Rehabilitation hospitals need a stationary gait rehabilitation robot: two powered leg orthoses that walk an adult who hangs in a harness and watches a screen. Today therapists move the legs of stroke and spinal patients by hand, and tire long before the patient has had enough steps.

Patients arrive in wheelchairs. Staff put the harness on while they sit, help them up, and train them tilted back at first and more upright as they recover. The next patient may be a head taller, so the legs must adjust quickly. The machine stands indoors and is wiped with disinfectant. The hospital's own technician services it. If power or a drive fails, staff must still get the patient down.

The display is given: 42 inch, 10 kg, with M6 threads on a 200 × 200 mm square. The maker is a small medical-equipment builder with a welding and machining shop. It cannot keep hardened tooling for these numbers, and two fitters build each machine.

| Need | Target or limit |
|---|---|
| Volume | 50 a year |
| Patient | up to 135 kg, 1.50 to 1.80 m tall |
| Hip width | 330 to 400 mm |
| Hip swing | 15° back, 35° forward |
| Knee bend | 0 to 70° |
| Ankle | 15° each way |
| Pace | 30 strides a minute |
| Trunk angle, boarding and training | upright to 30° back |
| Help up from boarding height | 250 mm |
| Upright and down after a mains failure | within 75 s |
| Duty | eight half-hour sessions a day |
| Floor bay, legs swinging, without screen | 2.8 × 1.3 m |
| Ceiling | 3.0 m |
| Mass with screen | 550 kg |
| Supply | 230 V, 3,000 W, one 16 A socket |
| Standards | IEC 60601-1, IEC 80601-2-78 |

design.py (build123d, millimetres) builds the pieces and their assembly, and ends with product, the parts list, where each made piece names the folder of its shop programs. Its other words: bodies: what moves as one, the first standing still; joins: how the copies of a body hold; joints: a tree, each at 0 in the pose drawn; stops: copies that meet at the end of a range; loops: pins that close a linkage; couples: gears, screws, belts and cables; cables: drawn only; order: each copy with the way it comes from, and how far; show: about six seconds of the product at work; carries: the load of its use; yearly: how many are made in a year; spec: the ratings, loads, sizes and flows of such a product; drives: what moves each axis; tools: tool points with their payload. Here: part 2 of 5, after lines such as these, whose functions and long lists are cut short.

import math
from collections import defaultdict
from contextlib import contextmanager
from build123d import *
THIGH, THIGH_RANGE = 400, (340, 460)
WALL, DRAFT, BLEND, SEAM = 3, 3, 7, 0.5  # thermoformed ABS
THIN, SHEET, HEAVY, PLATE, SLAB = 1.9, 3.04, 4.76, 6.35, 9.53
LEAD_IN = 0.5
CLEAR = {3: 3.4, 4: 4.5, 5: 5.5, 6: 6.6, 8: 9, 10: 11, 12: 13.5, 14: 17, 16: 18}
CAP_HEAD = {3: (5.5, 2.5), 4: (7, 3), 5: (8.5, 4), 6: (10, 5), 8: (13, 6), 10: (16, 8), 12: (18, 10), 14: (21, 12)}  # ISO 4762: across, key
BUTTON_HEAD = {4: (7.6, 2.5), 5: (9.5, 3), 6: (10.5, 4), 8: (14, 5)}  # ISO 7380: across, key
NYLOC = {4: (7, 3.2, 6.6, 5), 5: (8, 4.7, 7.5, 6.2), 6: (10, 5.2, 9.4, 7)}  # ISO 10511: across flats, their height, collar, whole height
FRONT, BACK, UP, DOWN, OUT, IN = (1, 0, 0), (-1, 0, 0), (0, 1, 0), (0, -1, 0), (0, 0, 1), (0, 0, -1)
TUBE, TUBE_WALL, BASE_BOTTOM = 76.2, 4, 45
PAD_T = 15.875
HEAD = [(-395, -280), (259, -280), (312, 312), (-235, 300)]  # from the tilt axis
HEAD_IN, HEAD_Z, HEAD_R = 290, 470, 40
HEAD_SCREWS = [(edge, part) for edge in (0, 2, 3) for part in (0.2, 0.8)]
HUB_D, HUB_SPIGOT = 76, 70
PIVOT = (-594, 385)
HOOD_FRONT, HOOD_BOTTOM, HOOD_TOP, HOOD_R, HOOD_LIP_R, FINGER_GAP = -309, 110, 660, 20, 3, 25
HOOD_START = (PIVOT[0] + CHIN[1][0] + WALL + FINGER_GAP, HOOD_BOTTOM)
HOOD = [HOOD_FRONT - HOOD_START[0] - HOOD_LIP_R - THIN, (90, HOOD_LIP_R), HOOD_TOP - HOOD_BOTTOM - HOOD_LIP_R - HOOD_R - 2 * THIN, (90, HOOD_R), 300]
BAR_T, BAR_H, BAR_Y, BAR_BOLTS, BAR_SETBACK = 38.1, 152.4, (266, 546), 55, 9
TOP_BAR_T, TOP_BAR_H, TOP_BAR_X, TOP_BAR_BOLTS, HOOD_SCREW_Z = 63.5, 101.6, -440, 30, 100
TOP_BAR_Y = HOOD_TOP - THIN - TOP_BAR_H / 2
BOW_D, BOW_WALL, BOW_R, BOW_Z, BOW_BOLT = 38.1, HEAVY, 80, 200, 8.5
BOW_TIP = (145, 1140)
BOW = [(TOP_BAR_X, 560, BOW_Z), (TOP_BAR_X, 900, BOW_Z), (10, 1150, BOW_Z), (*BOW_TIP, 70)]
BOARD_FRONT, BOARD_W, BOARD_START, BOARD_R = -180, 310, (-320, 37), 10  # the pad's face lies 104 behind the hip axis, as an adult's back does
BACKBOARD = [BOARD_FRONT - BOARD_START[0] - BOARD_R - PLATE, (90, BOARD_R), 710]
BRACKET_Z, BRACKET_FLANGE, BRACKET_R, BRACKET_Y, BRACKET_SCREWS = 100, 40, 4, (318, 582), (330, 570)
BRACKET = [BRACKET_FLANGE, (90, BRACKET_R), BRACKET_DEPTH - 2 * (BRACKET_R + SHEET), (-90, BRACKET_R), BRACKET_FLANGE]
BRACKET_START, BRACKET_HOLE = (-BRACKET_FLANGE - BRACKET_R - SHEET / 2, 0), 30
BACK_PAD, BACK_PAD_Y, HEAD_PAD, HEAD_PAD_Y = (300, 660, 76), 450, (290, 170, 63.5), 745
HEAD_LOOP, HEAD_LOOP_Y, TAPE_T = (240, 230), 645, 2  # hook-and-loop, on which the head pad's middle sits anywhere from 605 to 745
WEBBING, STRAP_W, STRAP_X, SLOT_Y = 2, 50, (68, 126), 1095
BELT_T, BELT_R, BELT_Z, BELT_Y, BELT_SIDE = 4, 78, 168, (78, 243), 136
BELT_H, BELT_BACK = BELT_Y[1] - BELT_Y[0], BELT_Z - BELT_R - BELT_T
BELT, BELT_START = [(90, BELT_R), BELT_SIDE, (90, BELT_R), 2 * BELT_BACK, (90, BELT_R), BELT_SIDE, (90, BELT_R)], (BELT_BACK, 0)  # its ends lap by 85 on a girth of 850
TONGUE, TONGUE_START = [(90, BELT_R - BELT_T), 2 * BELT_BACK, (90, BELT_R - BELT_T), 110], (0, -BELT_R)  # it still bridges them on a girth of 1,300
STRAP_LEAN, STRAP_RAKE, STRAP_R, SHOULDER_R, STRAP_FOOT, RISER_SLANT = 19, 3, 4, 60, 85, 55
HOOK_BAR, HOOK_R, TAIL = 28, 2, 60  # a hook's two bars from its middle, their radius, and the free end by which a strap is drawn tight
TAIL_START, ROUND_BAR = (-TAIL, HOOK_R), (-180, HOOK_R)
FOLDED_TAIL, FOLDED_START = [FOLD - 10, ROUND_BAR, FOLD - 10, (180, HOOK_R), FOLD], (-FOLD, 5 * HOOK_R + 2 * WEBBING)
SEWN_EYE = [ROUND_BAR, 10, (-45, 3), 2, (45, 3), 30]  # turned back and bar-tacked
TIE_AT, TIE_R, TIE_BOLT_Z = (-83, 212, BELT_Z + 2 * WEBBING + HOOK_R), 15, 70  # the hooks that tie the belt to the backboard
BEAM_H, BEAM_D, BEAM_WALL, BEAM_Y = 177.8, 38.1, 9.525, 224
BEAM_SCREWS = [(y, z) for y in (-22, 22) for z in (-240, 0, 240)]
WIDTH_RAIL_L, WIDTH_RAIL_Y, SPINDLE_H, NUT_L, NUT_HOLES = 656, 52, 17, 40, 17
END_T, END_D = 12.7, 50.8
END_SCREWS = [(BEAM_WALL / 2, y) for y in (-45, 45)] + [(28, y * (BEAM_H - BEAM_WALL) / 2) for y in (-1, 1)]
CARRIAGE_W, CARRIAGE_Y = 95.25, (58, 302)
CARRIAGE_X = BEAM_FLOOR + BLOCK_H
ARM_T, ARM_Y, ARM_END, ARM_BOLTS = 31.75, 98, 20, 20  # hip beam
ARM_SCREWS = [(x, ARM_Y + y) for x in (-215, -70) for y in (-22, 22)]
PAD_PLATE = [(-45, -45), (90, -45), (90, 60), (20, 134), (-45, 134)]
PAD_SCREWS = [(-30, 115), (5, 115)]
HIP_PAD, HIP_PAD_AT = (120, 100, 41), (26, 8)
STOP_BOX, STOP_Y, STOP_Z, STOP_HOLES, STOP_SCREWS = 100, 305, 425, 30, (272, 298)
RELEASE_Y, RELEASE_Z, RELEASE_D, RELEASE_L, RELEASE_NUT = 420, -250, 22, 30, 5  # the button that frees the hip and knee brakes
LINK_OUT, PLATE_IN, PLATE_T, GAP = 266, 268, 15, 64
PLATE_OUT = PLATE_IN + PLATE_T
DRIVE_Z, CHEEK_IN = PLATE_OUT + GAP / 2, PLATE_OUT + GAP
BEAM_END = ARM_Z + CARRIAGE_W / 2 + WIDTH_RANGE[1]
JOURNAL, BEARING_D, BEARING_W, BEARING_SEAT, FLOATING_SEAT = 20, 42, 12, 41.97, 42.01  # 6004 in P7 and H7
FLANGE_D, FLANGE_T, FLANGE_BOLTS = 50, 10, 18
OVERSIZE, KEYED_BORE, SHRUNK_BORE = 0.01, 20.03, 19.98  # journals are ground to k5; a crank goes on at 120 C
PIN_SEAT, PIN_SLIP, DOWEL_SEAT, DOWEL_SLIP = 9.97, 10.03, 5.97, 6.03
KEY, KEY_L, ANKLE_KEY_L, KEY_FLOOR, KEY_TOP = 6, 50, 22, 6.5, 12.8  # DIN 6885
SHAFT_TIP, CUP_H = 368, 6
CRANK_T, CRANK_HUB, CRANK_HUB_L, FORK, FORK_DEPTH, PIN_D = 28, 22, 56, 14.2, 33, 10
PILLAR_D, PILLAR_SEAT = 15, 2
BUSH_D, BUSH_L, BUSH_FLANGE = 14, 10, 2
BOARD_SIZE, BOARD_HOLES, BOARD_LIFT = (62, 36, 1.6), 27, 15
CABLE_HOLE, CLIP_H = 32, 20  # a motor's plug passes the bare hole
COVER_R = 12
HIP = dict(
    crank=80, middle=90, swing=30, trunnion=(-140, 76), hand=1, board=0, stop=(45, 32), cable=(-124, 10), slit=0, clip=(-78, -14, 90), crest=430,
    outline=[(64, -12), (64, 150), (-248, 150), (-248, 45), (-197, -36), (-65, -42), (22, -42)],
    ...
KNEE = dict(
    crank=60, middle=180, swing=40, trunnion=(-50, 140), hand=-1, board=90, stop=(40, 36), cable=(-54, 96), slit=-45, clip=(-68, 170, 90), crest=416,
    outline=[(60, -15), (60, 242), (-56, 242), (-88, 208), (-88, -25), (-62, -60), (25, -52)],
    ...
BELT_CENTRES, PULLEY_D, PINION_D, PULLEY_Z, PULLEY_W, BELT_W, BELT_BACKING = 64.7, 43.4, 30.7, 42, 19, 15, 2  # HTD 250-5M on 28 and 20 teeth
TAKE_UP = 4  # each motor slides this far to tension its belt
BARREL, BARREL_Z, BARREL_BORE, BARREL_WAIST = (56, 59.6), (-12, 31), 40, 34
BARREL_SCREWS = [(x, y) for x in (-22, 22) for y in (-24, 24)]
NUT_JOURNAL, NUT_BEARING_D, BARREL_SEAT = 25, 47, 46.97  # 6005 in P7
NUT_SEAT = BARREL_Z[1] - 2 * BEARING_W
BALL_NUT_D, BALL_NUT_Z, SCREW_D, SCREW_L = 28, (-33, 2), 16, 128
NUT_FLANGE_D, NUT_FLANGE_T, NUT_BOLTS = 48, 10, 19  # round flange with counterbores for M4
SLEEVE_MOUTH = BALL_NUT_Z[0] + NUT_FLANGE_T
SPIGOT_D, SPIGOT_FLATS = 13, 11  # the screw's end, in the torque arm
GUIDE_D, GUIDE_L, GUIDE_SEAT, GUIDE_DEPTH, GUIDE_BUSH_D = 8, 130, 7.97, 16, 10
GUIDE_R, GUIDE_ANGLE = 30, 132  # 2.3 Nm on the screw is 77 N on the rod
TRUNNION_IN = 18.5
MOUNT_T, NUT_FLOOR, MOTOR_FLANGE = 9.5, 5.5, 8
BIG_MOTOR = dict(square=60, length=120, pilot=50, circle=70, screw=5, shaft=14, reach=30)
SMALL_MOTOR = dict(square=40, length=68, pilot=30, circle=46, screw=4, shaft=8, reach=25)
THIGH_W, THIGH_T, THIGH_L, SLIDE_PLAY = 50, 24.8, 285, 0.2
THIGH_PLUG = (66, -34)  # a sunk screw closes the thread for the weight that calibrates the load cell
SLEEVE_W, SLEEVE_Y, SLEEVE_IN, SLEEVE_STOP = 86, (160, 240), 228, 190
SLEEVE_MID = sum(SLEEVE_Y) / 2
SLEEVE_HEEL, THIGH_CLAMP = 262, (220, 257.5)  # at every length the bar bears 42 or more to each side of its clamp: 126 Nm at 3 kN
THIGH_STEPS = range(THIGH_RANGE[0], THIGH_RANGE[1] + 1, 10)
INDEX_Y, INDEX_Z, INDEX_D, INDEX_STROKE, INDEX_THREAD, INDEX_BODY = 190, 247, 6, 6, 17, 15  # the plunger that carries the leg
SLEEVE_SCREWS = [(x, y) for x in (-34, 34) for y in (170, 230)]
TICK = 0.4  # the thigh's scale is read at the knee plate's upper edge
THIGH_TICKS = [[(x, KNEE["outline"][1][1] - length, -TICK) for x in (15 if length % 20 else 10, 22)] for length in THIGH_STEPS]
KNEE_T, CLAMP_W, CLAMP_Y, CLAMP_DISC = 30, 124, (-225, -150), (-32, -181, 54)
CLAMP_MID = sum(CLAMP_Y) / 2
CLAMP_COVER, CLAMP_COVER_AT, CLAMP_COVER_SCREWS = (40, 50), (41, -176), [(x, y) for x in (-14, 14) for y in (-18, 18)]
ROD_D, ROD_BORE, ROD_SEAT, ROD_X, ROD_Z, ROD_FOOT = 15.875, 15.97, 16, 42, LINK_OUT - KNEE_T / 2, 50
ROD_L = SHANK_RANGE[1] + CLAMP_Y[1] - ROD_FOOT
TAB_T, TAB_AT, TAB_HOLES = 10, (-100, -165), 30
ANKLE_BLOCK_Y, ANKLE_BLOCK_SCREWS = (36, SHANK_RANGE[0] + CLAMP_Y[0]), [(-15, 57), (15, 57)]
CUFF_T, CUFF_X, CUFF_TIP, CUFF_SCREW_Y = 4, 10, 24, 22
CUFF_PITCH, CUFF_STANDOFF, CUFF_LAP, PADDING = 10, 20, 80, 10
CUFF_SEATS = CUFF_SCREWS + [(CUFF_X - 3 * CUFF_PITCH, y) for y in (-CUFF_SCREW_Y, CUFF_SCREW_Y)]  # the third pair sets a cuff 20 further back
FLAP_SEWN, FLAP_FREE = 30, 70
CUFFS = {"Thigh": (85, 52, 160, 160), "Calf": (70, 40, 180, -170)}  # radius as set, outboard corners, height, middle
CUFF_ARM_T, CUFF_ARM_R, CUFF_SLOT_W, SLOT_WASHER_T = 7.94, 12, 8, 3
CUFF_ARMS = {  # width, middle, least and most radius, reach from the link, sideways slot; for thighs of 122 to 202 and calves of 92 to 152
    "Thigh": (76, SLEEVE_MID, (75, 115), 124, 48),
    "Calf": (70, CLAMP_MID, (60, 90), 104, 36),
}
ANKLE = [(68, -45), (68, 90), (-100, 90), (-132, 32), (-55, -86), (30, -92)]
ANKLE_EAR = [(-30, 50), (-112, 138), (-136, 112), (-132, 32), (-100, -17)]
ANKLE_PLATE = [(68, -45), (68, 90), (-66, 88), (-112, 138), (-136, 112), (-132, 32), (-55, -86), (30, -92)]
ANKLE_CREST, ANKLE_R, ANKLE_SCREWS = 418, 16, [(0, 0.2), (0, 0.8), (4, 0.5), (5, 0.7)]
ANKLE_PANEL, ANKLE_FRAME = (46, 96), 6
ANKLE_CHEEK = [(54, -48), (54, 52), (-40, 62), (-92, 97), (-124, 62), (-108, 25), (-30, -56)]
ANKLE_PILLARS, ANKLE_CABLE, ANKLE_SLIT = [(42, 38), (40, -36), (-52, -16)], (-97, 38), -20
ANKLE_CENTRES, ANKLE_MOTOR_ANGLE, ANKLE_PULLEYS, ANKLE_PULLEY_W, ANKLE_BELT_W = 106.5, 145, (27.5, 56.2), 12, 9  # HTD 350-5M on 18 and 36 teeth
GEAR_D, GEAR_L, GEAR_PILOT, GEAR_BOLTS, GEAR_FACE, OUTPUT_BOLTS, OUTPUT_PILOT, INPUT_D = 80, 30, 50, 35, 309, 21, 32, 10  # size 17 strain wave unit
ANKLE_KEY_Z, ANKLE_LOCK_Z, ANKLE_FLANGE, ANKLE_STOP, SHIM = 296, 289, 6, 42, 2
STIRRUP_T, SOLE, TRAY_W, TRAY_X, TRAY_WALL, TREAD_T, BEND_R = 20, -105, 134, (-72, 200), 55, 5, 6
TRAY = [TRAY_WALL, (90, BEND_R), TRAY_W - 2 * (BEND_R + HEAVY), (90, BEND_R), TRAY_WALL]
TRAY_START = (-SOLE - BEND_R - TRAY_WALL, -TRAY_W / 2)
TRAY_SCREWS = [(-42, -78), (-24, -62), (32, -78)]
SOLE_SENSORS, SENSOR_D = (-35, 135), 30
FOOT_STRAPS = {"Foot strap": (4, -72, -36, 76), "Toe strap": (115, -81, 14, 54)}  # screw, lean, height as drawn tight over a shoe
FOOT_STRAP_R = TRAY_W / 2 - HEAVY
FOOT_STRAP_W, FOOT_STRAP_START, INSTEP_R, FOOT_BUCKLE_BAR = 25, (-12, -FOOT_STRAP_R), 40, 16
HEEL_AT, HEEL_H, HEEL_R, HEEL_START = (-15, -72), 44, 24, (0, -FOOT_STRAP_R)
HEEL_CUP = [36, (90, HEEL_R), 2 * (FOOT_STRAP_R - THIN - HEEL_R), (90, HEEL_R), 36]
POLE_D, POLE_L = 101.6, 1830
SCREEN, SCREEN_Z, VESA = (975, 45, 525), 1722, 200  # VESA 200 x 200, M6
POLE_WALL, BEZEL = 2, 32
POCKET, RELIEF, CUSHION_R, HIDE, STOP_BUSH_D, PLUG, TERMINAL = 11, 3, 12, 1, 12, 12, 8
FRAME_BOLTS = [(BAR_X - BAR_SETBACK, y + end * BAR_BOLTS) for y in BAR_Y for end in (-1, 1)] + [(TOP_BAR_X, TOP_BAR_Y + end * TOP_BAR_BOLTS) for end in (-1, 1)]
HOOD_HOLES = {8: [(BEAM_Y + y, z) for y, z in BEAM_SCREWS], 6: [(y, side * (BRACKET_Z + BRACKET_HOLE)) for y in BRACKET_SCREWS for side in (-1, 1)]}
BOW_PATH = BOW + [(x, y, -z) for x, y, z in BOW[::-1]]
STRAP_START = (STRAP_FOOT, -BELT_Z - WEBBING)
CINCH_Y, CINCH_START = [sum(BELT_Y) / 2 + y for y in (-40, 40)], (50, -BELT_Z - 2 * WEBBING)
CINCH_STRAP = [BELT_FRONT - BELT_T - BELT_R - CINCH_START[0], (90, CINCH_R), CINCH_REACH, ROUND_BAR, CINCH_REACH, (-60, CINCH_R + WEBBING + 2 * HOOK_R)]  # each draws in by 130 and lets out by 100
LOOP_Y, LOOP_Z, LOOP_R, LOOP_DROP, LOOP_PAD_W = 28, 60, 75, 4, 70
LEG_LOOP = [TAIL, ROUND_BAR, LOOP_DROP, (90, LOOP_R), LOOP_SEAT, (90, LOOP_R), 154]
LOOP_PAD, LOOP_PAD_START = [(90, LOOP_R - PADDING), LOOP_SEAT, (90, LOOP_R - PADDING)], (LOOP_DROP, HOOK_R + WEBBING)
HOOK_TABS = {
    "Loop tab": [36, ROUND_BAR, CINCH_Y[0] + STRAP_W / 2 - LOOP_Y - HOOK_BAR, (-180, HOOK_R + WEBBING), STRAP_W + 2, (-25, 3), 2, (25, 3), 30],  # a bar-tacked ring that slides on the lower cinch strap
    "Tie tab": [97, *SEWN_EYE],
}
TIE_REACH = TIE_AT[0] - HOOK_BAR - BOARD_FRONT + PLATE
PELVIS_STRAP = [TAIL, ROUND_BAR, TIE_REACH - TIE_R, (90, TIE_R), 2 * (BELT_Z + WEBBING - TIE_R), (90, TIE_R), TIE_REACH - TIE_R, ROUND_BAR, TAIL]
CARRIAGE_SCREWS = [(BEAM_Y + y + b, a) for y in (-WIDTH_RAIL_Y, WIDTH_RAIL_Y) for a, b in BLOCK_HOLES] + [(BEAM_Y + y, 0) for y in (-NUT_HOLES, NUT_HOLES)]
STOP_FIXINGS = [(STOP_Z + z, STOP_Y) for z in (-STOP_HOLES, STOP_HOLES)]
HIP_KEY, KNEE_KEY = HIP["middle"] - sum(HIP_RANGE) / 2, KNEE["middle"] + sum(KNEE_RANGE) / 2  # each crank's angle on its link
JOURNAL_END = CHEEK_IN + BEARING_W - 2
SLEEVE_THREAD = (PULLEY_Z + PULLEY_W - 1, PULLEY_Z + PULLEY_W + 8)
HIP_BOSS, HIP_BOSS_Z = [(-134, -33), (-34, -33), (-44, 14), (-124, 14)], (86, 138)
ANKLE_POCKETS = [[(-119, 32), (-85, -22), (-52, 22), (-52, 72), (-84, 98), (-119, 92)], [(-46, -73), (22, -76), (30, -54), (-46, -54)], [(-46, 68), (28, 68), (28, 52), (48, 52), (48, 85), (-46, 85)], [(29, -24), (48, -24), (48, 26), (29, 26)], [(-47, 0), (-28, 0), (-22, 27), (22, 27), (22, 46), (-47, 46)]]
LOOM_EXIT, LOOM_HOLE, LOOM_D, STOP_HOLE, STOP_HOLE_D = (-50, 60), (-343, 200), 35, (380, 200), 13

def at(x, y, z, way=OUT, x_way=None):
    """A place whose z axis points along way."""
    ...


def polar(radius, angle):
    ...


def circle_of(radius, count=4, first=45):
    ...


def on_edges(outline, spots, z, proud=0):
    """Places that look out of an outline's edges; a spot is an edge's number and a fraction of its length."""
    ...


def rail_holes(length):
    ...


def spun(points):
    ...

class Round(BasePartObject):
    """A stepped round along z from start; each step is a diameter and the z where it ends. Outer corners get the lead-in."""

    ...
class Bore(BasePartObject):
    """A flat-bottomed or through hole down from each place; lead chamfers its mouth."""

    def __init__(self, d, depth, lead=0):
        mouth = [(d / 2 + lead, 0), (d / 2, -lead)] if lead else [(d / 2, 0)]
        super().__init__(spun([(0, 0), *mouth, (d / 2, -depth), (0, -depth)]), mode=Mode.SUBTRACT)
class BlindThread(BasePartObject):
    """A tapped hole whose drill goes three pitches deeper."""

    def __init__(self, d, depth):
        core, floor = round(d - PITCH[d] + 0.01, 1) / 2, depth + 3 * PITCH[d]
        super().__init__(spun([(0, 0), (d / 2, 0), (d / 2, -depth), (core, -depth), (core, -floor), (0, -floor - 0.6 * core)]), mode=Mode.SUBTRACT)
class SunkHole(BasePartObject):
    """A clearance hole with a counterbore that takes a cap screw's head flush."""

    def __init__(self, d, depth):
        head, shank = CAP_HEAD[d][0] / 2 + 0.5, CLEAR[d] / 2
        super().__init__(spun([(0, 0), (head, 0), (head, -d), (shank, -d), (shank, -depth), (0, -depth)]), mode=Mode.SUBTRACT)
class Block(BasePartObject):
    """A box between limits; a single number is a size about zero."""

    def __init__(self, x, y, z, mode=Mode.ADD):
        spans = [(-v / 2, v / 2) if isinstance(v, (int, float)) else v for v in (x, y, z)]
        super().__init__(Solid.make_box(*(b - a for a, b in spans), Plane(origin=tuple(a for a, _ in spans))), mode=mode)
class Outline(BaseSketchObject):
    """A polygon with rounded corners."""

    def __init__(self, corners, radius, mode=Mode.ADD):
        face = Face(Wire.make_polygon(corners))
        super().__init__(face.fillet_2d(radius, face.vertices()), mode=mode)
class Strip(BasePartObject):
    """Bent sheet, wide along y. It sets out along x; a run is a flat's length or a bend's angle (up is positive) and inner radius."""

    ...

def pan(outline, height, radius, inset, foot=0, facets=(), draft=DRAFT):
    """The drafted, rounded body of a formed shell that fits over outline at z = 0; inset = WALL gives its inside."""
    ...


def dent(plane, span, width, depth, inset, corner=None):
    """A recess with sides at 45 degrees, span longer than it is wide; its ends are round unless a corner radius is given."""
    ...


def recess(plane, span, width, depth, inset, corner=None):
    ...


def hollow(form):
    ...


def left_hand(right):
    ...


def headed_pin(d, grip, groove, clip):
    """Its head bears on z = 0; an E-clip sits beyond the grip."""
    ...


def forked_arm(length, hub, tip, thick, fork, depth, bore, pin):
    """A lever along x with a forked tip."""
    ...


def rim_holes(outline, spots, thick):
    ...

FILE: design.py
# ---- Head frame, overhead tube, backrest and harness
def make_head_plate():
    with BuildPart() as part:
        with BuildSketch():
            Outline(HEAD, HEAD_R - WALL)
            Circle(HUB_SPIGOT / 2, mode=Mode.SUBTRACT)
        extrude(amount=SLAB / 2, both=True)
        with Locations([(x - PIVOT[0], y - PIVOT[1]) for x, y in FRAME_BOLTS]):
            Hole(CLEAR[10] / 2)
        with Locations(on_edges(HEAD, HEAD_SCREWS, 0)):
            BlindThread(4, 10)
    return part.part


def cross_bar(thick, high, bolts, setback=0):
    Block(thick, high, 2 * HEAD_IN)
    with Locations([at(-setback, y, side * HEAD_IN, (0, 0, side)) for y in (-bolts, bolts) for side in (-1, 1)]):
        BlindThread(10, 24)


def front_bar(middle):
    with BuildPart() as part:
        cross_bar(BAR_T, BAR_H, BAR_BOLTS, BAR_SETBACK)
        for d, spots in HOOD_HOLES.items():
            for y, z in spots:
                if abs(y - middle) < BAR_H / 2:
                    with Locations(at(BAR_T / 2, y - middle, z, FRONT)):
                        BlindThread(d, 18)
    return part.part


def make_lower_bar():
    return front_bar(BAR_Y[0])


def make_upper_bar():
    return front_bar(BAR_Y[1])


def make_top_bar():
    with BuildPart() as part:
        cross_bar(TOP_BAR_T, TOP_BAR_H, TOP_BAR_BOLTS)
        for side in (-1, 1):
            with Locations(at(0, TOP_BAR_H / 2, side * BOW_Z, UP)):
                Bore(38.5, TOP_BAR_H)
            with Locations(at(-TOP_BAR_T / 2, 0, side * BOW_Z, BACK)):
                Bore(CLEAR[8], TOP_BAR_T / 2)
                Bore(8, TOP_BAR_T)
            with Locations(at(0, TOP_BAR_H / 2, side * HOOD_SCREW_Z, UP)):
                BlindThread(5, 12)
    return part.part


def make_hood():
    with BuildPart() as part:
        Strip(HOOD, THIN, 2 * HEAD_IN - 2, HOOD_START)
        for d, spots in HOOD_HOLES.items():
            with Locations([at(HOOD_FRONT, z, y, FRONT) for y, z in spots]):
                Bore(CLEAR[d], THIN)
        for d, z in ((BOW_D + 4, BOW_Z), (CLEAR[6], HOOD_SCREW_Z)):
            with Locations((TOP_BAR_X, -z, HOOD_TOP), (TOP_BAR_X, z, HOOD_TOP)):
                Bore(d, THIN)
        for side in (-1, 1):
            with Locations(at(LOOM_HOLE[0], side * LOOM_HOLE[1], HOOD_BOTTOM, IN)):
                Bore(LOOM_D, THIN)
            with Locations(at(HOOD_FRONT, side * STOP_HOLE[1], STOP_HOLE[0], FRONT)):
                Bore(STOP_HOLE_D, THIN)
        with Locations(at(HOOD_FRONT, -RELEASE_Z, RELEASE_Y, FRONT)):
            Bore(RELEASE_D + 0.3, THIN)  # IEC 60947-5-1
    return part.part


def make_overhead_tube():
    with BuildPart() as part:
        with BuildLine() as path:
            FilletPolyline(*BOW_PATH, radius=BOW_R)
        with BuildSketch(Plane(BOW[0], z_dir=UP)):
            Circle(BOW_D / 2)
            Circle(BOW_D / 2 - BOW_WALL, mode=Mode.SUBTRACT)
        sweep(path=path.wire())
        with Locations([at(TOP_BAR_X - BOW_D, TOP_BAR_Y, z, BACK) for z in (-BOW_Z, BOW_Z)]):
            Bore(BOW_BOLT, 2 * BOW_D)
    return part.part


def make_strap_hanger():
    x, y = BOW_TIP
    with BuildPart() as part:
        with BuildSketch():
            Outline([(32, SLOT_Y - 12), (x + 24, SLOT_Y - 12), (x + 24, y), (x - 45, y), (32, SLOT_Y + 22)], 3)
            with Locations(BOW_TIP):
                Circle(BOW_D / 2 + 0.1, mode=Mode.SUBTRACT)
            with Locations([Pos(strap, SLOT_Y) * Rot(0, 0, -STRAP_RAKE) * Pos(0, 4) for strap in STRAP_X]):
                RectangleRounded(STRAP_W + 2, 8, 1, mode=Mode.SUBTRACT)
        extrude(amount=PLATE / 2, both=True)
    return part.part


def suspension():
    """The upright and the slanting length from the belt's side to the hanger's slot."""
    sin, cos = math.sin(math.radians(STRAP_LEAN)), math.cos(math.radians(STRAP_LEAN))
    slant = (BELT_Z - SHOULDER_R * (1 - cos) - STRAP_R * cos) / sin
    crown = SLOT_Y - math.sqrt(STRAP_R ** 2 - (PLATE / 2) ** 2)
    return crown + STRAP_R * sin - slant * cos - SHOULDER_R * sin - STRAP_FOOT, slant


def shoulder_strap_runs():
    """From one hook up over the hanger's slot, and down to the other; its tails set the patient's height and relief."""
    half = [*FOLDED_TAIL, ROUND_BAR, suspension()[1] - RISER_SLANT - 2 * HOOK_BAR]
    return [*half, (180 - 2 * STRAP_LEAN, STRAP_R), *half[::-1]]


def webbing(runs, start=TAIL_START):
    with BuildPart() as part:
        Strip(runs, WEBBING, STRAP_W, start)
    return part.part


def make_shoulder_strap():
    return webbing(shoulder_strap_runs(), FOLDED_START)


def riser_runs():
    return [suspension()[0], (STRAP_LEAN, SHOULDER_R), RISER_SLANT, *SEWN_EYE]


def make_riser():
    return webbing(riser_runs(), STRAP_START)


def tab_start(name):
    return -HOOK_TABS[name][0], HOOK_R


def make_loop_tab():
    return webbing(HOOK_TABS["Loop tab"], tab_start("Loop tab"))


def make_tie_tab():
    return webbing(HOOK_TABS["Tie tab"], tab_start("Tie tab"))


def make_pelvis_strap():
    with BuildPart() as part:
        add(webbing(PELVIS_STRAP))
        with Locations([at(-TIE_REACH, 0, z - TIE_AT[2], FRONT) for z in (-TIE_BOLT_Z, TIE_BOLT_Z)]):
            Bore(CLEAR[5], WEBBING)
    return part.part


def make_harness_belt():
    with BuildPart() as part:
        Strip(BELT, BELT_T, BELT_H, BELT_START)
    return part.part


def make_belt_tongue():
    with BuildPart() as part:
        Strip(TONGUE, BELT_T, BELT_H, TONGUE_START)
    return part.part


def make_leg_loop():
    return webbing(LEG_LOOP)


def make_loop_pad():
    with BuildPart() as part:
        Strip(LOOP_PAD, PADDING, LOOP_PAD_W, LOOP_PAD_START)
    return part.part


def make_cinch_strap():
    return webbing(CINCH_STRAP, CINCH_START)


def make_back_bracket():
    middle = sum(BRACKET_Y) / 2
    with BuildPart() as part:
        Strip(BRACKET, SHEET, BRACKET_Y[1] - BRACKET_Y[0], BRACKET_START)
        with Locations([(x, y - middle) for x in (-BRACKET_HOLE, BRACKET_HOLE) for y in BRACKET_SCREWS]):
            Hole(CLEAR[6] / 2)
    return part.part


def make_backboard():
    with BuildPart() as part:
        Strip(BACKBOARD, PLATE, BOARD_W, BOARD_START)
        with Locations([at(BOARD_FRONT, side * (BRACKET_Z - BRACKET_HOLE), y, FRONT) for side in (-1, 1) for y in BRACKET_SCREWS]):
            Bore(CLEAR[6], PLATE)
        with Locations([at(BOARD_FRONT, z, TIE_AT[1], FRONT) for z in (-TIE_BOLT_Z, TIE_BOLT_Z)]):
            Bore(CLEAR[5], PLATE)
    return part.part


def cushion(width, height, thick, inset=HIDE):
    with BuildPart() as part:
        with BuildSketch():
            RectangleRounded(width - 2 * inset, height - 2 * inset, 30 - inset)
        extrude(amount=thick - inset)
        fillet(part.edges().group_by(Axis.Z)[-1], CUSHION_R + HIDE - inset)
    return part.part


def upholstery(size):
    with BuildPart() as part:
        add(cushion(*size, 0))
        add(cushion(*size), mode=Mode.SUBTRACT)
    return part.part


def make_back_pad_cover():
    return upholstery(BACK_PAD)


def make_head_pad_cover():
    return upholstery(HEAD_PAD)


def make_hip_pad_cover():
    return upholstery(HIP_PAD)


def make_back_pad():
    return cushion(*BACK_PAD)


def make_head_pad():
    return cushion(*HEAD_PAD)


def make_head_pad_loop():
    with BuildPart() as part:
        with BuildSketch():
            RectangleRounded(*HEAD_LOOP, 15)
        extrude(amount=TAPE_T)
    return part.part


def make_head_pad_hook():
    """It closes the head pad's back."""
    with BuildPart() as part:
        with BuildSketch():
            RectangleRounded(*HEAD_PAD[:2], 30)
        extrude(amount=TAPE_T)
    return part.part


def make_hip_pad():
    return cushion(*HIP_PAD)


# ---- Pelvis carrier
def make_pelvis_beam():
    with BuildPart() as part:
        Block((0, BEAM_D), BEAM_H, 2 * BEAM_END)
        Block((BEAM_WALL, BEAM_D), BEAM_H - 2 * BEAM_WALL, 2 * BEAM_END, mode=Mode.SUBTRACT)
        with Locations([at(0, y, z, BACK) for y, z in BEAM_SCREWS]):
            Bore(CLEAR[8], BEAM_WALL)
        with Locations([at(0, y, z, BACK) for y in (-WIDTH_RAIL_Y, WIDTH_RAIL_Y) for z in rail_holes(WIDTH_RAIL_L)]):
            Bore(5, BEAM_WALL)
        with Locations([at(x, y, side * BEAM_END, (0, 0, side)) for x, y in END_SCREWS for side in (-1, 1)]):
            BlindThread(4, 10)
    return part.part


def make_beam_end():
    with BuildPart() as part:
        Block((0, END_D), BEAM_H, END_T)
        with Locations(END_SCREWS):
            Hole(CLEAR[4] / 2)
        with Locations((BEAM_WALL + SPINDLE_H, 0)):
            Hole(BUSH_D / 2)
        with Locations([at(END_D, y - BEAM_Y, 0, FRONT) for y in STOP_SCREWS]):
            BlindThread(5, 12)
    return part.part


def make_carriage():
    with BuildPart() as part:
        Block((0, PAD_T), CARRIAGE_Y, CARRIAGE_W)
        with Locations([at(PAD_T, y, z, FRONT) for y, z in CARRIAGE_SCREWS]):
            Bore(CLEAR[5], PAD_T)
        with Locations([at(PAD_T, ARM_Y + y, 0, FRONT) for y in (-ARM_BOLTS, ARM_BOLTS)]):
            Bore(CLEAR[10], PAD_T)
    return part.part


def make_hip_beam():
    with BuildPart() as part:
        Block((CARRIAGE_X + PAD_T, ARM_END), (ARM_Y - TUBE / 2, ARM_Y + TUBE / 2), ARM_T)
        with Locations(ARM_SCREWS):
            Hole(CLEAR[8] / 2)
        with Locations(PAD_SCREWS):
            Hole(8 / 2)
        with Locations([at(CARRIAGE_X + PAD_T, ARM_Y + y, 0, BACK) for y in (-ARM_BOLTS, ARM_BOLTS)]):
            BlindThread(10, 22)
    return part.part


def make_pad_plate():
    with BuildPart() as part:
        with BuildSketch():
            Outline(PAD_PLATE, 15)
        extrude(amount=PLATE / 2, both=True)
        with Locations(PAD_SCREWS):
            Hole(CLEAR[8] / 2)
    return part.part


def make_stop_bracket():
    low, high, far = STOP_Y - STOP_BOX / 2, STOP_Y + STOP_BOX / 2, STOP_Z + STOP_BOX / 2
    with BuildPart() as part:
        with BuildSketch():
            Outline([(BEAM_END, low), (far, low), (far, high), (far - STOP_BOX, high), (BEAM_END, STOP_Y + 10)], 4)
        extrude(amount=PLATE / 2, both=True)
        with Locations([(BEAM_END + END_T / 2, y) for y in STOP_SCREWS] + STOP_FIXINGS):
            Hole(CLEAR[5] / 2)
    return part.part


# ---- Hip and knee pivots
def stop_pins(joint):
    """The crank meets them 2 degrees beyond each end of its range."""
    radius, angle = joint["stop"]
    return [polar(radius, joint["middle"] + end * (joint["swing"] + angle)) for end in (-1, 1)]


def drive_plate(outline, radius, pillars, screws, cable, pockets):
    """The plate that closes a drive's cover; its outboard face lies on z = 0."""
    with BuildPart() as part:
        with BuildSketch():
            Outline(outline, radius - WALL)
        extrude(amount=-PLATE_T)
        with BuildSketch():
            for pocket in pockets:
                Outline(pocket, 8)
        extrude(amount=-POCKET, mode=Mode.SUBTRACT)
        Bore(BEARING_SEAT, BEARING_W, LEAD_IN)
        Bore(BEARING_D - 6, PLATE_T)
        with Locations(pillars):
            Bore(PILLAR_D, PILLAR_SEAT)
        with Locations([at(x, y, -PLATE_T, IN) for x, y in pillars]):
            SunkHole(6, PLATE_T)
        with Locations(cable):
            Bore(CABLE_HOLE, PLATE_T)
        with Locations(on_edges(outline, screws, -PLATE_T / 2)):
            BlindThread(4, 10)
    return part.part


def screw_drive_plate(joint):
    add(drive_plate(joint["outline"], COVER_R, joint["pillars"], joint["screws"], joint["cable"], joint["pockets"]))
    with Locations(joint["trunnion"]):
        Bore(BUSH_D, PLATE_T, LEAD_IN)
    with Locations(stop_pins(joint)):
        Bore(PIN_SEAT, PLATE_T, LEAD_IN)


def make_right_hip_plate():
    with BuildPart() as part:
        screw_drive_plate(HIP)
        with Locations(ARM_SCREWS):
            Bore(8, PLATE_T)
    return part.part


def make_left_hip_plate():
    return left_hand(make_right_hip_plate())


def make_right_knee_plate():
    with BuildPart() as part:
        screw_drive_plate(KNEE)
        with Locations([*SLEEVE_SCREWS, (0, SLEEVE_STOP)]):
            Bore(6, PLATE_T)
    return part.part


def make_left_knee_plate():
    return left_hand(make_right_knee_plate())


def cheek(joint):
    """The fork's outer half; its inboard face lies on z = 0."""
    with BuildPart() as part:
        with BuildSketch():
            Outline(joint["cheek"], 12)
            Outline(joint["window"], 8, mode=Mode.SUBTRACT)
        extrude(amount=PLATE_T)
        with Locations(at(0, 0, 0, IN)):
            Bore(FLOATING_SEAT, BEARING_W + 0.2, LEAD_IN)  # this bearing floats
            Bore(BEARING_D - 6, PLATE_T)
        with Locations([at(x, y, 0, IN) for x, y in stop_pins(joint)]):
            Bore(PIN_SLIP, PLATE_T, LEAD_IN)
        with Locations(at(*joint["trunnion"], 0, IN)):
            Bore(BUSH_D, PLATE_T, LEAD_IN)
        with Locations([at(x, y, 0, IN) for x, y in joint["pillars"]]):
            Bore(PILLAR_D, PILLAR_SEAT)
            Bore(CLEAR[6], PLATE_T)
        with Locations(circle_of(BOARD_HOLES, 2, joint["board"])):
            Hole(3 / 2)
    return part.part


def make_right_hip_cheek():
    return cheek(HIP)


def make_left_hip_cheek():
    return left_hand(cheek(HIP))


def make_right_knee_cheek():
    return cheek(KNEE)


def make_left_knee_cheek():
    return left_hand(cheek(KNEE))


def flanged_shaft(key_z, key_length, sides, *steps):
    with BuildPart() as part:
        Round(LINK_OUT - FLANGE_T, (FLANGE_D - 0.04, LINK_OUT), (26, PLATE_OUT - BEARING_W), *steps, lead=LEAD_IN)
        with Locations([(*spot, LINK_OUT) for spot in circle_of(FLANGE_BOLTS)]):
            Bore(6, FLANGE_T)
        with Locations([at(*spot, LINK_OUT - FLANGE_T, IN) for spot in circle_of(FLANGE_BOLTS, 2, 0)]):
            Bore(DOWEL_SEAT, FLANGE_T, LEAD_IN)
        for side in sides:
            with BuildSketch(Plane((side * KEY_FLOOR, 0, key_z), x_dir=OUT, z_dir=(side, 0, 0))):
                SlotOverall(key_length, KEY)
            extrude(amount=KEY, mode=Mode.SUBTRACT)
    return part.part


def make_pivot_shaft():
    with BuildPart() as part:
        add(flanged_shaft(DRIVE_Z, KEY_L, (1, -1), (JOURNAL + OVERSIZE, JOURNAL_END), (13.6, JOURNAL_END + RELIEF), (16, SHAFT_TIP)))  # M16 x 1.5
        with Locations((0, 0, SHAFT_TIP)):
            Bore(6.1, 3)
    return part.part


def make_magnet_cup():
    """Brass keeps the encoder's magnet clear of the steel shaft."""
    with BuildPart() as part:
        Round(-2.5, (6.05, 0), (9, CUP_H), lead=0.3)
        with Locations((0, 0, CUP_H)):
            Bore(6.1, 3)
    return part.part


def crank(joint):
    """Its long hub is shrunk on over two keys."""
    with BuildPart() as part:
        add(forked_arm(joint["crank"], CRANK_HUB, 13, CRANK_T, FORK, FORK_DEPTH, SHRUNK_BORE, PIN_D))
        Round(-CRANK_HUB_L / 2, (2 * CRANK_HUB, CRANK_HUB_L / 2))
        Hole(SHRUNK_BORE / 2)
        chamfer(part.edges(Select.LAST).filter_by(GeomType.CIRCLE), LEAD_IN)
        Block(2 * KEY_TOP, KEY, CRANK_HUB_L, mode=Mode.SUBTRACT)
    return part.part


def make_hip_crank():
    return crank(HIP)


def make_knee_crank():
    return crank(KNEE)


def make_crank_pin():
    return headed_pin(PIN_D, CRANK_T, 8, 1)


def make_crank_spacer():
    with BuildPart() as part:
        Round(0, (26, (GAP - CRANK_HUB_L) / 2), lead=LEAD_IN)
        Hole(JOURNAL / 2 + 0.1)
    return part.part


def make_pillar():
    with BuildPart() as part:
        Round(-PILLAR_SEAT, (PILLAR_D - 0.05, GAP + PILLAR_SEAT), lead=LEAD_IN)
        with Locations(at(0, 0, -PILLAR_SEAT, IN), at(0, 0, GAP + PILLAR_SEAT)):
            BlindThread(6, 15)
    return part.part


# ---- Screw actuator
def make_barrel():
    seat = BARREL[1] / 2 - TRUNNION_IN - 0.6
    with BuildPart() as part:
        Block(*BARREL, BARREL_Z)
        fillet(part.edges().filter_by(Axis.Z), 4)
        with Locations((0, 0, BARREL_Z[1])):
            Bore(BARREL_SEAT, 2 * BEARING_W, LEAD_IN)
            Bore(BARREL_BORE, 2 * BEARING_W + 1)
            Bore(BARREL_WAIST, 60)
            with Locations(BARREL_SCREWS):
                BlindThread(4, 12)
        with Locations([at(0, side * BARREL[1] / 2, 0, (0, side, 0)) for side in (-1, 1)]):
            add(spun([(0, 0), (PIN_SEAT / 2, 0), (PIN_SEAT / 2, -seat), (0, -seat - 3)]), mode=Mode.SUBTRACT)  # each trunnion bottoms in the drill's point, whose tip vents the seat
        with Locations([at(*polar(GUIDE_R, side * GUIDE_ANGLE), BARREL_Z[0], IN) for side in (-1, 1)]):
            Bore(GUIDE_SEAT, GUIDE_DEPTH, LEAD_IN)  # the guide rod takes whichever seat lies inboard
    return part.part


def motor_slots(centre, angle, motor):
    with BuildSketch() as slots:
        with Locations(Pos(*centre) * Rot(0, 0, angle)):
            SlotCenterToCenter(TAKE_UP, motor["pilot"] + 0.1)
            with Locations(circle_of(motor["circle"] / 2)):
                SlotCenterToCenter(TAKE_UP, motor["screw"] + 0.6)
    extrude(slots.sketch, MOUNT_T, mode=Mode.SUBTRACT)
    flats = NYLOC[motor["screw"]][0]
    with BuildSketch(Plane.XY.offset(NUT_FLOOR)) as pockets:  # each nut slides in a pocket that keeps it from turning
        with Locations(Pos(*centre) * Rot(0, 0, angle)), Locations(circle_of(motor["circle"] / 2)):
            SlotCenterToCenter(TAKE_UP + 1, flats + 0.2)
    extrude(pockets.sketch, MOUNT_T, mode=Mode.SUBTRACT)


def make_motor_mount():
    with BuildPart() as part:
        Block((-BARREL[0] / 2, BELT_CENTRES + 33), 62, (0, MOUNT_T))
        fillet(part.edges().filter_by(Axis.Z), 4)
        Hole(BARREL_BORE / 2)
        with Locations(BARREL_SCREWS):
            Hole(CLEAR[4] / 2)
        motor_slots((BELT_CENTRES, 0), 0, BIG_MOTOR)
    return part.part

def make_nut_sleeve():
    mouth, floor = SLEEVE_MOUTH, BALL_NUT_Z[1]
    with BuildPart() as part:
        Round(mouth, (NUT_FLANGE_D, mouth + NUT_FLANGE_T), (BARREL_WAIST - 1, NUT_SEAT - 2), (31, NUT_SEAT), (NUT_JOURNAL + OVERSIZE, SLEEVE_THREAD[0] - RELIEF), (22.6, SLEEVE_THREAD[0]), (NUT_JOURNAL, SLEEVE_THREAD[1]), lead=LEAD_IN)  # M25 x 1.5
        with Locations(at(0, 0, mouth, IN)):
            Bore(BALL_NUT_D + 0.02, floor - mouth, LEAD_IN)
            Bore(SCREW_D + 1, 120)
        with Locations([at(x, y, mouth, IN) for x, y in circle_of(NUT_BOLTS)]):
            Bore(4, NUT_FLANGE_T)
    return part.part


def make_torque_arm():
    """Clamped on the screw's flats, it leads the screw's torque into the guide rod, past the load cell and the rod end."""
    with BuildPart() as part:
        with BuildSketch():
            with Locations((GUIDE_R / 2, 0)):
                SlotCenterToCenter(GUIDE_R, GUIDE_BUSH_D + 5)
            Circle(13)
            RectangleRounded(SPIGOT_D + 1, SPIGOT_FLATS + 0.2, 2, mode=Mode.SUBTRACT)  # it finds the rod before it is clamped
            with Locations((GUIDE_R, 0)):
                Circle(GUIDE_BUSH_D / 2, mode=Mode.SUBTRACT)
        extrude(amount=HEAVY)
    return part.part


# ---- Thigh and shank
def flange_seat(thick, turn):
    """Takes a pivot shaft's flange in the outboard face, z = 0."""
    Bore(FLANGE_D, FLANGE_T, LEAD_IN)
    with Locations([(x, y, -FLANGE_T) for x, y in circle_of(FLANGE_BOLTS, 2, turn)]):
        Bore(DOWEL_SLIP, thick)
    with Locations([at(x, y, -thick, IN) for x, y in circle_of(FLANGE_BOLTS, first=turn + 45)]):
        SunkHole(6, thick)


def make_right_thigh_link():
    with BuildPart() as part:
        with BuildSketch():
            Outline([(-THIGH_W / 2, -THIGH_L), (THIGH_W / 2, -THIGH_L), (THIGH_W / 2, -88), (84, -88), (84, -18), (14, 31), (-14, 31), (-40, 8), (-40, -45), (-THIGH_W / 2, -70)], 10)
            with Locations((0, 15 - THIGH_L)):
                RectangleRounded(THIGH_W, 30, 3)
            with Locations((0, SLEEVE_STOP - sum(THIGH_RANGE) / 2)):
                SlotOverall(THIGH_RANGE[1] - THIGH_RANGE[0] + STOP_BUSH_D + 0.1, STOP_BUSH_D + 0.6, rotation=90, mode=Mode.SUBTRACT)
        extrude(amount=-THIGH_T)
        with Locations(THIGH_PLUG):
            Bore(BUTTON_HEAD[6][0] + 0.5, 4)
            Bore(6, THIGH_T)
        flange_seat(THIGH_T, HIP_KEY)
        with Locations([at(THIGH_W / 2, INDEX_Y - length, INDEX_Z - LINK_OUT, FRONT) for length in THIGH_STEPS]):
            Bore(INDEX_D + 0.2, INDEX_STROKE + 1, LEAD_IN)
        for start, end in THIGH_TICKS:
            with BuildSketch(Plane(start, x_dir=UP, z_dir=FRONT)):
                Polygon((0, 0), (TICK, TICK), (-TICK, TICK), align=None)
            extrude(amount=end[0] - start[0], mode=Mode.SUBTRACT)
    return part.part


def make_left_thigh_link():
    return left_hand(make_right_thigh_link())


def make_right_thigh_sleeve():
    half, (low, high) = SLEEVE_W / 2, SLEEVE_Y
    with BuildPart() as part:
        with BuildSketch(Plane.XY.offset(SLEEVE_IN)):
            Outline([(-half, low), (half, low), (half, high), (5, high), (-17, SLEEVE_HEEL), (-half, SLEEVE_HEEL)], 7)
        extrude(amount=PLATE_IN - SLEEVE_IN)
        Block(THIGH_W + SLIDE_PLAY, (low, SLEEVE_HEEL), (LINK_OUT - THIGH_T - SLIDE_PLAY, PLATE_IN), mode=Mode.SUBTRACT)
        with Locations([at(x, y, SLEEVE_IN, IN) for x, y in [*SLEEVE_SCREWS, (0, SLEEVE_STOP)]]):
            SunkHole(6, 40)
        with Locations([at(x, SLEEVE_MID + y, SLEEVE_IN, IN) for x, y in CUFF_SEATS]):
            Bore(6, 40)
        for d, spot in ((8, THIGH_CLAMP), (10, (INDEX_Y, INDEX_Z))):
            with Locations(at(half, *spot, FRONT)):
                Bore(d, half)
    return part.part


def make_left_thigh_sleeve():
    return left_hand(make_right_thigh_sleeve())


def make_sleeve_liner():
    with BuildPart() as part:
        Block(THIGH_W - 0.4, SLEEVE_Y, PLATE_IN - LINK_OUT)
        with Locations((0, SLEEVE_STOP)):
            Hole(CLEAR[6] / 2)
    return part.part


def make_right_knee_link():
    low, high = CLAMP_Y
    half, neck = CLAMP_W / 2, 19
    with BuildPart() as part:
        with BuildSketch():
            Outline([(-half, low), (half, low), (half, high), (neck, high), (neck, -28), (30, -14), (30, 14), (14, 30), (-14, 30), (-30, 14), (-30, -14), (-neck, -28), (-neck, high), (-half, high)], 8)
        extrude(amount=-KNEE_T)
        with BuildSketch():  # tab for the ankle's socket
            Outline([(-half, low), (0, low), (0, high), (-half, high), (-half - 24, high + 27), (-118, high + 27), (-118, low + 20), (-half, low + 20)], 8)
        extrude(amount=-TAB_T)
        with Locations(CLAMP_DISC[:2]):
            Bore(CLAMP_DISC[2], 2)
        with Locations(CLAMP_COVER_AT), Locations(CLAMP_COVER_SCREWS):
            BlindThread(4, 7.5)
        flange_seat(KNEE_T, KNEE_KEY)
        with Locations([at(x, low, -KNEE_T / 2, DOWN) for x in (-ROD_X, ROD_X)]):
            Bore(ROD_BORE, high - low, LEAD_IN)
        with Locations(at(half, CLAMP_MID, -KNEE_T / 2, FRONT)):
            Bore(8, half - ROD_X)
        with Locations([at(x, CLAMP_MID + y, -KNEE_T, IN) for x, y in CUFF_SEATS]):
            BlindThread(6, 12)
        with Locations([(TAB_AT[0], TAB_AT[1] + y) for y in (-TAB_HOLES, TAB_HOLES)]):
            Bore(8.5, 3)
            Bore(CLEAR[4], TAB_T)
    return part.part


def make_left_knee_link():
    return left_hand(make_right_knee_link())


def make_clamp_cover():
    with BuildPart() as part:
        with BuildSketch():
            RectangleRounded(*CLAMP_COVER, 7)
        extrude(amount=THIN)
        with Locations(CLAMP_COVER_SCREWS):
            Hole(CLEAR[4] / 2)
    return part.part


def make_shank_rod():
    with BuildPart() as part:
        Round(0, (ROD_D, ROD_L))
        with Locations(at(0, 0, 0, IN), at(0, 0, ROD_L)):
            BlindThread(6, 14)
    return part.part


def make_ankle_block():
    low, high = ANKLE_BLOCK_Y
    with BuildPart() as part:
        Block(2 * ROD_X + 28, ANKLE_BLOCK_Y, 2 * (PLATE_IN - ROD_Z))
        fillet(part.edges().filter_by(Axis.Z), 3)
        with Locations([at(x, high, 0, UP) for x in (-ROD_X, ROD_X)]):
            Bore(ROD_SEAT, high - ROD_FOOT, LEAD_IN)
        with Locations([at(x, low, 0, DOWN) for x in (-ROD_X, ROD_X)]):
            SunkHole(6, high - low)
        with Locations([at(x, y, ROD_Z - PLATE_IN, IN) for x, y in ANKLE_BLOCK_SCREWS]):
            SunkHole(8, 40)
    return part.part


def cuff_arm_start(limb):
    return -CUFF_ARMS[limb][2][1] - CUFF_PITCH - 8, 0


def cuff_arm_runs(limb):
    return [-cuff_arm_start(limb)[0] - CUFF_ARM_R, (90, CUFF_ARM_R), CUFF_ARMS[limb][3] - CUFF_ARM_R - CUFF_ARM_T]


def cuff_arm(limb):
    """One lies before the limb and one behind it, with its face on x = 0. Their holes set the cuff's size and its place fore and aft, their slots its place sideways."""
    width, _, (least, most), reach, slot = CUFF_ARMS[limb]
    rows = (-CUFF_SCREW_Y, CUFF_SCREW_Y)
    with BuildPart() as part:
        Strip(cuff_arm_runs(limb), CUFF_ARM_T, width, cuff_arm_start(limb))
        fillet(part.edges().filter_by(Axis.X).group_by(Axis.Z)[-1], 16)
        with Locations([(-x, y) for x in range(least - CUFF_PITCH, most + CUFF_PITCH + 1, CUFF_PITCH) for y in rows]):
            Hole(CLEAR[6] / 2)
        with BuildSketch(Plane.YZ):
            with Locations([(y, reach - 16 - slot / 2) for y in rows]):
                SlotCenterToCenter(slot, CUFF_SLOT_W, rotation=90)
        extrude(amount=CUFF_ARM_T, mode=Mode.SUBTRACT)
    return part.part


def make_thigh_cuff_arm():
    return cuff_arm("Thigh")


def make_calf_cuff_arm():
    return cuff_arm("Calf")


def cuff_runs(limb, inset=CUFF_T):
    """From the outer end once round the limb, and on under that end."""
    radius, corner = (size - inset for size in CUFFS[limb][:2])
    return [(90, radius), CUFF_TIP, (90, corner), 2 * (radius - corner), (90, corner), CUFF_TIP, (90 + CUFF_LAP, radius - CUFF_T - SEAM)]


def cuff(limb):
    (radius, _, height, middle), arm = CUFFS[limb], CUFF_ARMS[limb][1]
    with BuildPart() as part:
        Strip(cuff_runs(limb), CUFF_T, height, (0, -radius))
        with Locations([at(end * radius, arm - middle + y, CUFF_TIP / 2, (end, 0, 0)) for end in (-1, 1) for y in (-CUFF_SCREW_Y, CUFF_SCREW_Y)]):
            Bore(CLEAR[6], CUFF_T)
    return part.part


def padding_runs(limb):
    return cuff_runs(limb, CUFF_T + PADDING)[1:]


def cuff_padding(limb):
    """It lines all of the cuff but its outer end, and covers its nuts."""
    radius, _, height, _ = CUFFS[limb]
    with BuildPart() as part:
        Strip(padding_runs(limb), PADDING, height, (0, CUFF_T - radius))
    return part.part


def make_thigh_cuff_padding():
    return cuff_padding("Thigh")


def make_calf_cuff_padding():
    return cuff_padding("Calf")


def flap_runs(limb):
    return [(FLAP_SEWN + FLAP_FREE, CUFFS[limb][0])]


def cuff_flap(limb):
    radius, _, height, _ = CUFFS[limb]
    with BuildPart() as part:
        Strip(flap_runs(limb), WEBBING, height - 30, (0, -radius - WEBBING))
    return part.part


def make_thigh_cuff_flap():
    return cuff_flap("Thigh")


def make_calf_cuff_flap():
    return cuff_flap("Calf")


def make_thigh_cuff():
    return cuff("Thigh")


def make_calf_cuff():
    return cuff("Calf")


# ---- Ankle and foot
def make_right_ankle_plate():
    with BuildPart() as part:
        add(drive_plate(ANKLE_PLATE, ANKLE_R, ANKLE_PILLARS, ANKLE_SCREWS, ANKLE_CABLE, ANKLE_POCKETS))
        with Locations(ANKLE_BLOCK_SCREWS):
            Bore(8, PLATE_T)
        with Locations((0, -ANKLE_STOP)):
            Bore(PIN_SEAT, PLATE_T, LEAD_IN)
    return part.part


def make_left_ankle_plate():
    return left_hand(make_right_ankle_plate())


def make_right_ankle_cheek():
    with BuildPart() as part:
        with BuildSketch():
            Outline(ANKLE_CHEEK, 12)
            Outline([(-88, 22), (-66, -2), (-44, 2), (-22, 52), (-48, 54)], 8, mode=Mode.SUBTRACT)
        extrude(amount=MOUNT_T)
        with Locations(at(0, 0, 0, IN)):
            Bore(GEAR_PILOT + 0.04, MOUNT_T, LEAD_IN)
        with Locations(circle_of(GEAR_BOLTS, first=ANKLE_MOTOR_ANGLE + 45)):
            Hole(CLEAR[4] / 2)
        motor_slots(polar(ANKLE_CENTRES, ANKLE_MOTOR_ANGLE), ANKLE_MOTOR_ANGLE, SMALL_MOTOR)
        with Locations([at(x, y, 0, IN) for x, y in ANKLE_PILLARS]):
            Bore(PILLAR_D, PILLAR_SEAT)
            Bore(CLEAR[6], MOUNT_T)
    return part.part


def make_left_ankle_cheek():
    return left_hand(make_right_ankle_cheek())


def make_ankle_shaft():
    return flanged_shaft(ANKLE_KEY_Z, ANKLE_KEY_L, (1,), (JOURNAL + OVERSIZE, GEAR_FACE - 0.5))


def make_ankle_hub():
    with BuildPart() as part:
        Round(PLATE_OUT + SHIM, (33, GEAR_FACE - ANKLE_FLANGE), (FLANGE_D, GEAR_FACE), (OUTPUT_PILOT - 0.02, GEAR_FACE + 3), lead=LEAD_IN)
        with Locations(at(0, 0, PLATE_OUT + SHIM, IN)):
            Bore(KEYED_BORE, GAP, LEAD_IN)
        with Locations([(*spot, GEAR_FACE) for spot in circle_of(OUTPUT_BOLTS)]):
            Bore(CLEAR[4], ANKLE_FLANGE)
        Block((0, KEY_TOP), KEY, (PLATE_OUT, CHEEK_IN), mode=Mode.SUBTRACT)
        with Locations(at(-20, 0, ANKLE_LOCK_Z, BACK)):
            Bore(4, 20)
    return part.part


def make_right_stirrup():
    with BuildPart() as part:
        with BuildSketch():
            Outline([(-55, SOLE), (46, SOLE), (46, -65), (30, -40), (30, 13), (13, 30), (-13, 30), (-30, 13), (-30, -35), (-55, -65)], 10)
        extrude(amount=-STIRRUP_T)
        with BuildSketch():
            with Locations((0, 1.5 - ANKLE_STOP)):
                SlotOverall(42, 15)  # its ends meet the stop pin at 22 degrees
        extrude(amount=-FLANGE_T, mode=Mode.SUBTRACT)
        with Locations(at(*FOOT_STRAPS["Foot strap"][:2], -STIRRUP_T, IN)):
            BlindThread(5, 10)
        flange_seat(STIRRUP_T, 0)
        with Locations(TRAY_SCREWS):
            Bore(6, STIRRUP_T)
    return part.part


def make_left_stirrup():
    return left_hand(make_right_stirrup())


def make_footplate():
    """A tray for either foot: x points down and y to the toes."""
    heel, toe = TRAY_X
    top = TRAY_START[0]
    with BuildPart() as part:
        with Locations((0, (heel + toe) / 2)):
            Strip(TRAY, HEAVY, toe - heel, TRAY_START)
        with BuildSketch():
            Polygon((top, heel + 40), (top + 33, toe), (top, toe), align=None)
        extrude(amount=TRAY_W, both=True, mode=Mode.SUBTRACT)
        with Locations([(-y, x) for x, y in TRAY_SCREWS]):
            Hole(CLEAR[6] / 2)
        with Locations([(-y, x) for x, y, *_ in FOOT_STRAPS.values()]):
            Hole(CLEAR[5] / 2)
        with Locations([at(-SOLE, x, 0, BACK) for x in SOLE_SENSORS]):
            Bore(CLEAR[8], HEAVY)
    return part.part


def make_tread():
    with BuildPart() as part:
        Block(TRAY_X, TRAY[2], (0, TREAD_T))
        fillet(part.edges().filter_by(Axis.Z), 6)
        with Locations([(x, 0) for x in SOLE_SENSORS]):
            Hole(SENSOR_D / 2 + 0.5)
    return part.part


def foot_strap_runs(name):
    """One half: from the tray's wall over the shoe and round the buckle's bar, ending in a tail to pull."""
    return [FOOT_STRAPS[name][3] - INSTEP_R - FOOT_STRAP_START[0], (90, INSTEP_R), FOOT_STRAP_R - WEBBING - INSTEP_R - FOOT_BUCKLE_BAR, ROUND_BAR, 35]


def foot_strap(name):
    with BuildPart() as part:
        Strip(foot_strap_runs(name), WEBBING, FOOT_STRAP_W, FOOT_STRAP_START)
        Hole(CLEAR[5] / 2)
    return part.part


def make_foot_strap():
    return foot_strap("Foot strap")


def make_toe_strap():
    return foot_strap("Toe strap")


def make_heel_cup():
    """x points to the heel and y down."""
    with BuildPart() as part:
        Strip(HEEL_CUP, THIN, HEEL_H, HEEL_START)
        with Locations([(HEEL_AT[0] - x, HEEL_AT[1] - y) for x, y in TRAY_SCREWS[:2]]):
            Hole(CLEAR[6] / 2)
    return part.part


# ---- Drive covers
def hip_form(inset):
    height = HIP["crest"] - PLATE_OUT
    slope = Plane((-90, 89, height), x_dir=FRONT, z_dir=(0, *polar(1, 111)))
    with BuildPart() as part:
        add(pan(HIP["outline"], height, COVER_R, inset, PLATE_T, [slope, Plane((35, 0, height), z_dir=(2, 0, 1)), Plane((-195, 0, height), z_dir=(-3, 0, 2))]))
        recess(slope.shift_origin(slope.from_local_coords((5, -41))), 112, 54, 9, inset)
        add(Pos(0, 0, HIP_BOSS_Z[0]) * pan(HIP_BOSS, HIP_BOSS_Z[1] - HIP_BOSS_Z[0], 10, inset, draft=10))
        fillet(part.edges(Select.NEW), 3 + inset)
    return part.part


def make_right_hip_cover():
    with BuildPart() as part:
        hollow(hip_form)
        rim_holes(HIP["outline"], HIP["screws"], PLATE_T)
    return part.part


def make_left_hip_cover():
    return left_hand(make_right_hip_cover())


def thigh_form(inset):
    height = KNEE["crest"] - PLATE_OUT
    slope = Plane((-15, 125, height), x_dir=UP, z_dir=(1, 0, math.sqrt(3)))
    with BuildPart() as part:
        add(pan(KNEE["outline"], height, COVER_R, inset, PLATE_T, [slope, Plane((-68, 0, height), z_dir=(-3, 0, 1)), Plane((0, 10, height), z_dir=(0, -1, 2))]))
        recess(slope.shift_origin(slope.from_local_coords((-13, -38))), 165, 50, 8, inset)
    return part.part


def make_right_thigh_cover():
    with BuildPart() as part:
        hollow(thigh_form)
        rim_holes(KNEE["outline"], KNEE["screws"], PLATE_T)
    return part.part


def make_left_thigh_cover():
    return left_hand(make_right_thigh_cover())


def ankle_form(inset):
    height, depth = ANKLE_CREST - PLATE_OUT, 13
    face = Plane((-16, 0, height), x_dir=(*polar(1, 120), 0), z_dir=OUT)
    with BuildPart() as part:
        add(pan(ANKLE, height, ANKLE_R, inset, PLATE_T))
        add(pan(ANKLE_EAR, height, ANKLE_R, inset, PLATE_T))
        recess(face, 38, 102, depth, inset)
        add(dent(Plane(face.offset(-depth - inset).origin, face.x_dir, IN), 30, 58 - 0.8 * inset, 9, 0))  # raised middle
    return part.part


def make_right_ankle_cover():
    with BuildPart() as part:
        hollow(ankle_form)
        rim_holes(ANKLE_PLATE, ANKLE_SCREWS, PLATE_T)
    return part.part


def make_left_ankle_cover():
    return left_hand(make_right_ankle_cover())


def make_ankle_panel():
    with BuildPart() as part:
        with BuildSketch():
            RectangleRounded(*ANKLE_PANEL, 4)
        extrude(amount=3)
    return part.part


def make_ankle_panel_frame():
    with BuildPart() as part:
        with BuildSketch():
            for grow, mode in ((ANKLE_FRAME, Mode.ADD), (0.3, Mode.SUBTRACT)):
                RectangleRounded(*(size + 2 * grow for size in ANKLE_PANEL), 4 + grow, mode=mode)
        extrude(amount=5)
    return part.part


# ---- Screen stand
def make_stand_base():
    with BuildPart() as part:
        with BuildSketch():
            with Locations((0, -20)):
                RectangleRounded(620, 500, 50)
            Circle(30, mode=Mode.SUBTRACT)
        extrude(amount=SLAB)
    return part.part


def make_stand_pole():
    with BuildPart() as part:
        Round(0, (POLE_D, POLE_L))
        Hole(POLE_D / 2 - POLE_WALL)
    return part.part


def make_screen_mount():
    with BuildPart() as part:
        with BuildSketch():
            RectangleRounded(VESA + 40, VESA + 40, 15)
        extrude(amount=HEAVY)
        with GridLocations(VESA, VESA, 2, 2):
            Hole(CLEAR[6] / 2)
    return part.part


def make_shelf_arm():
    with BuildPart() as part:
        with BuildSketch():
            Outline([(-145, -160), (145, -160), (145, -45), (55, 68), (-55, 68), (-145, -45)], 25)
            Circle(POLE_D / 2 + 0.15, mode=Mode.SUBTRACT)
            with Locations((0, -105)):
                RectangleRounded(190, 70, 25, mode=Mode.SUBTRACT)
        extrude(amount=PLATE)
    return part.part


# ---- Joint board: absolute angle sensor and load cell amplifier
def make_joint_board():
    with BuildPart() as part:
        Block(*BOARD_SIZE[:2], (0, BOARD_SIZE[2]))
        with GridLocations(2 * BOARD_HOLES, 0, 2, 1):
            Hole(3.2 / 2)
    return part.part


# ---- Bought parts
def key_socket(key, top, depth):
    with BuildSketch(Plane.XY.offset(top)) as hexagon:
        RegularPolygon(key / 2, 6, major_radius=False)
    extrude(hexagon.sketch, -depth, mode=Mode.SUBTRACT)


def make_cap_screw(d, length):
    with BuildPart() as part:
        Round(-length, (d, 0), (CAP_HEAD[d][0], d))
        key_socket(CAP_HEAD[d][1], d, 0.55 * d)
    return part.part


def make_button_screw(d, length):
    head, key = BUTTON_HEAD[d]
    with BuildPart() as part:
        add(spun([(0, -length), (d / 2, -length), (d / 2, 0), (head / 2, 0), (head / 2, 0.08 * d), (0.45 * head, 0.22 * d), (0.25 * head, 0.5 * d), (0, 0.5 * d)]))
        key_socket(key, 0.5 * d, 0.35 * d)
    return part.part


def make_set_screw(d, length):
    with BuildPart() as part:
        Round(-length, (d, 0), lead=LEAD_IN)
        key_socket(d / 2, 0, d / 2)
    return part.part


def make_dowel(d, length):
    with BuildPart() as part:
        Round(0, (d, length), lead=d / 10)
    return part.part


def ring(bore, outside, width):
    with BuildPart() as part:
        Round(0, (outside, width))
        if bore:
            Hole(bore / 2)
    return part.part


def make_e_clip(groove, outside, thick):
    with BuildPart() as part:
        add(ring(groove, outside, thick))
        Block((0, outside), 0.8 * groove, (0, thick), mode=Mode.SUBTRACT)
    return part.part


def make_thin_nut(d=16, flats=24, height=8):
    with BuildPart() as part:
        with BuildSketch():
            RegularPolygon(flats / 2, 6, major_radius=False)
        extrude(amount=height)
        Hole(d / 2)
    return part.part
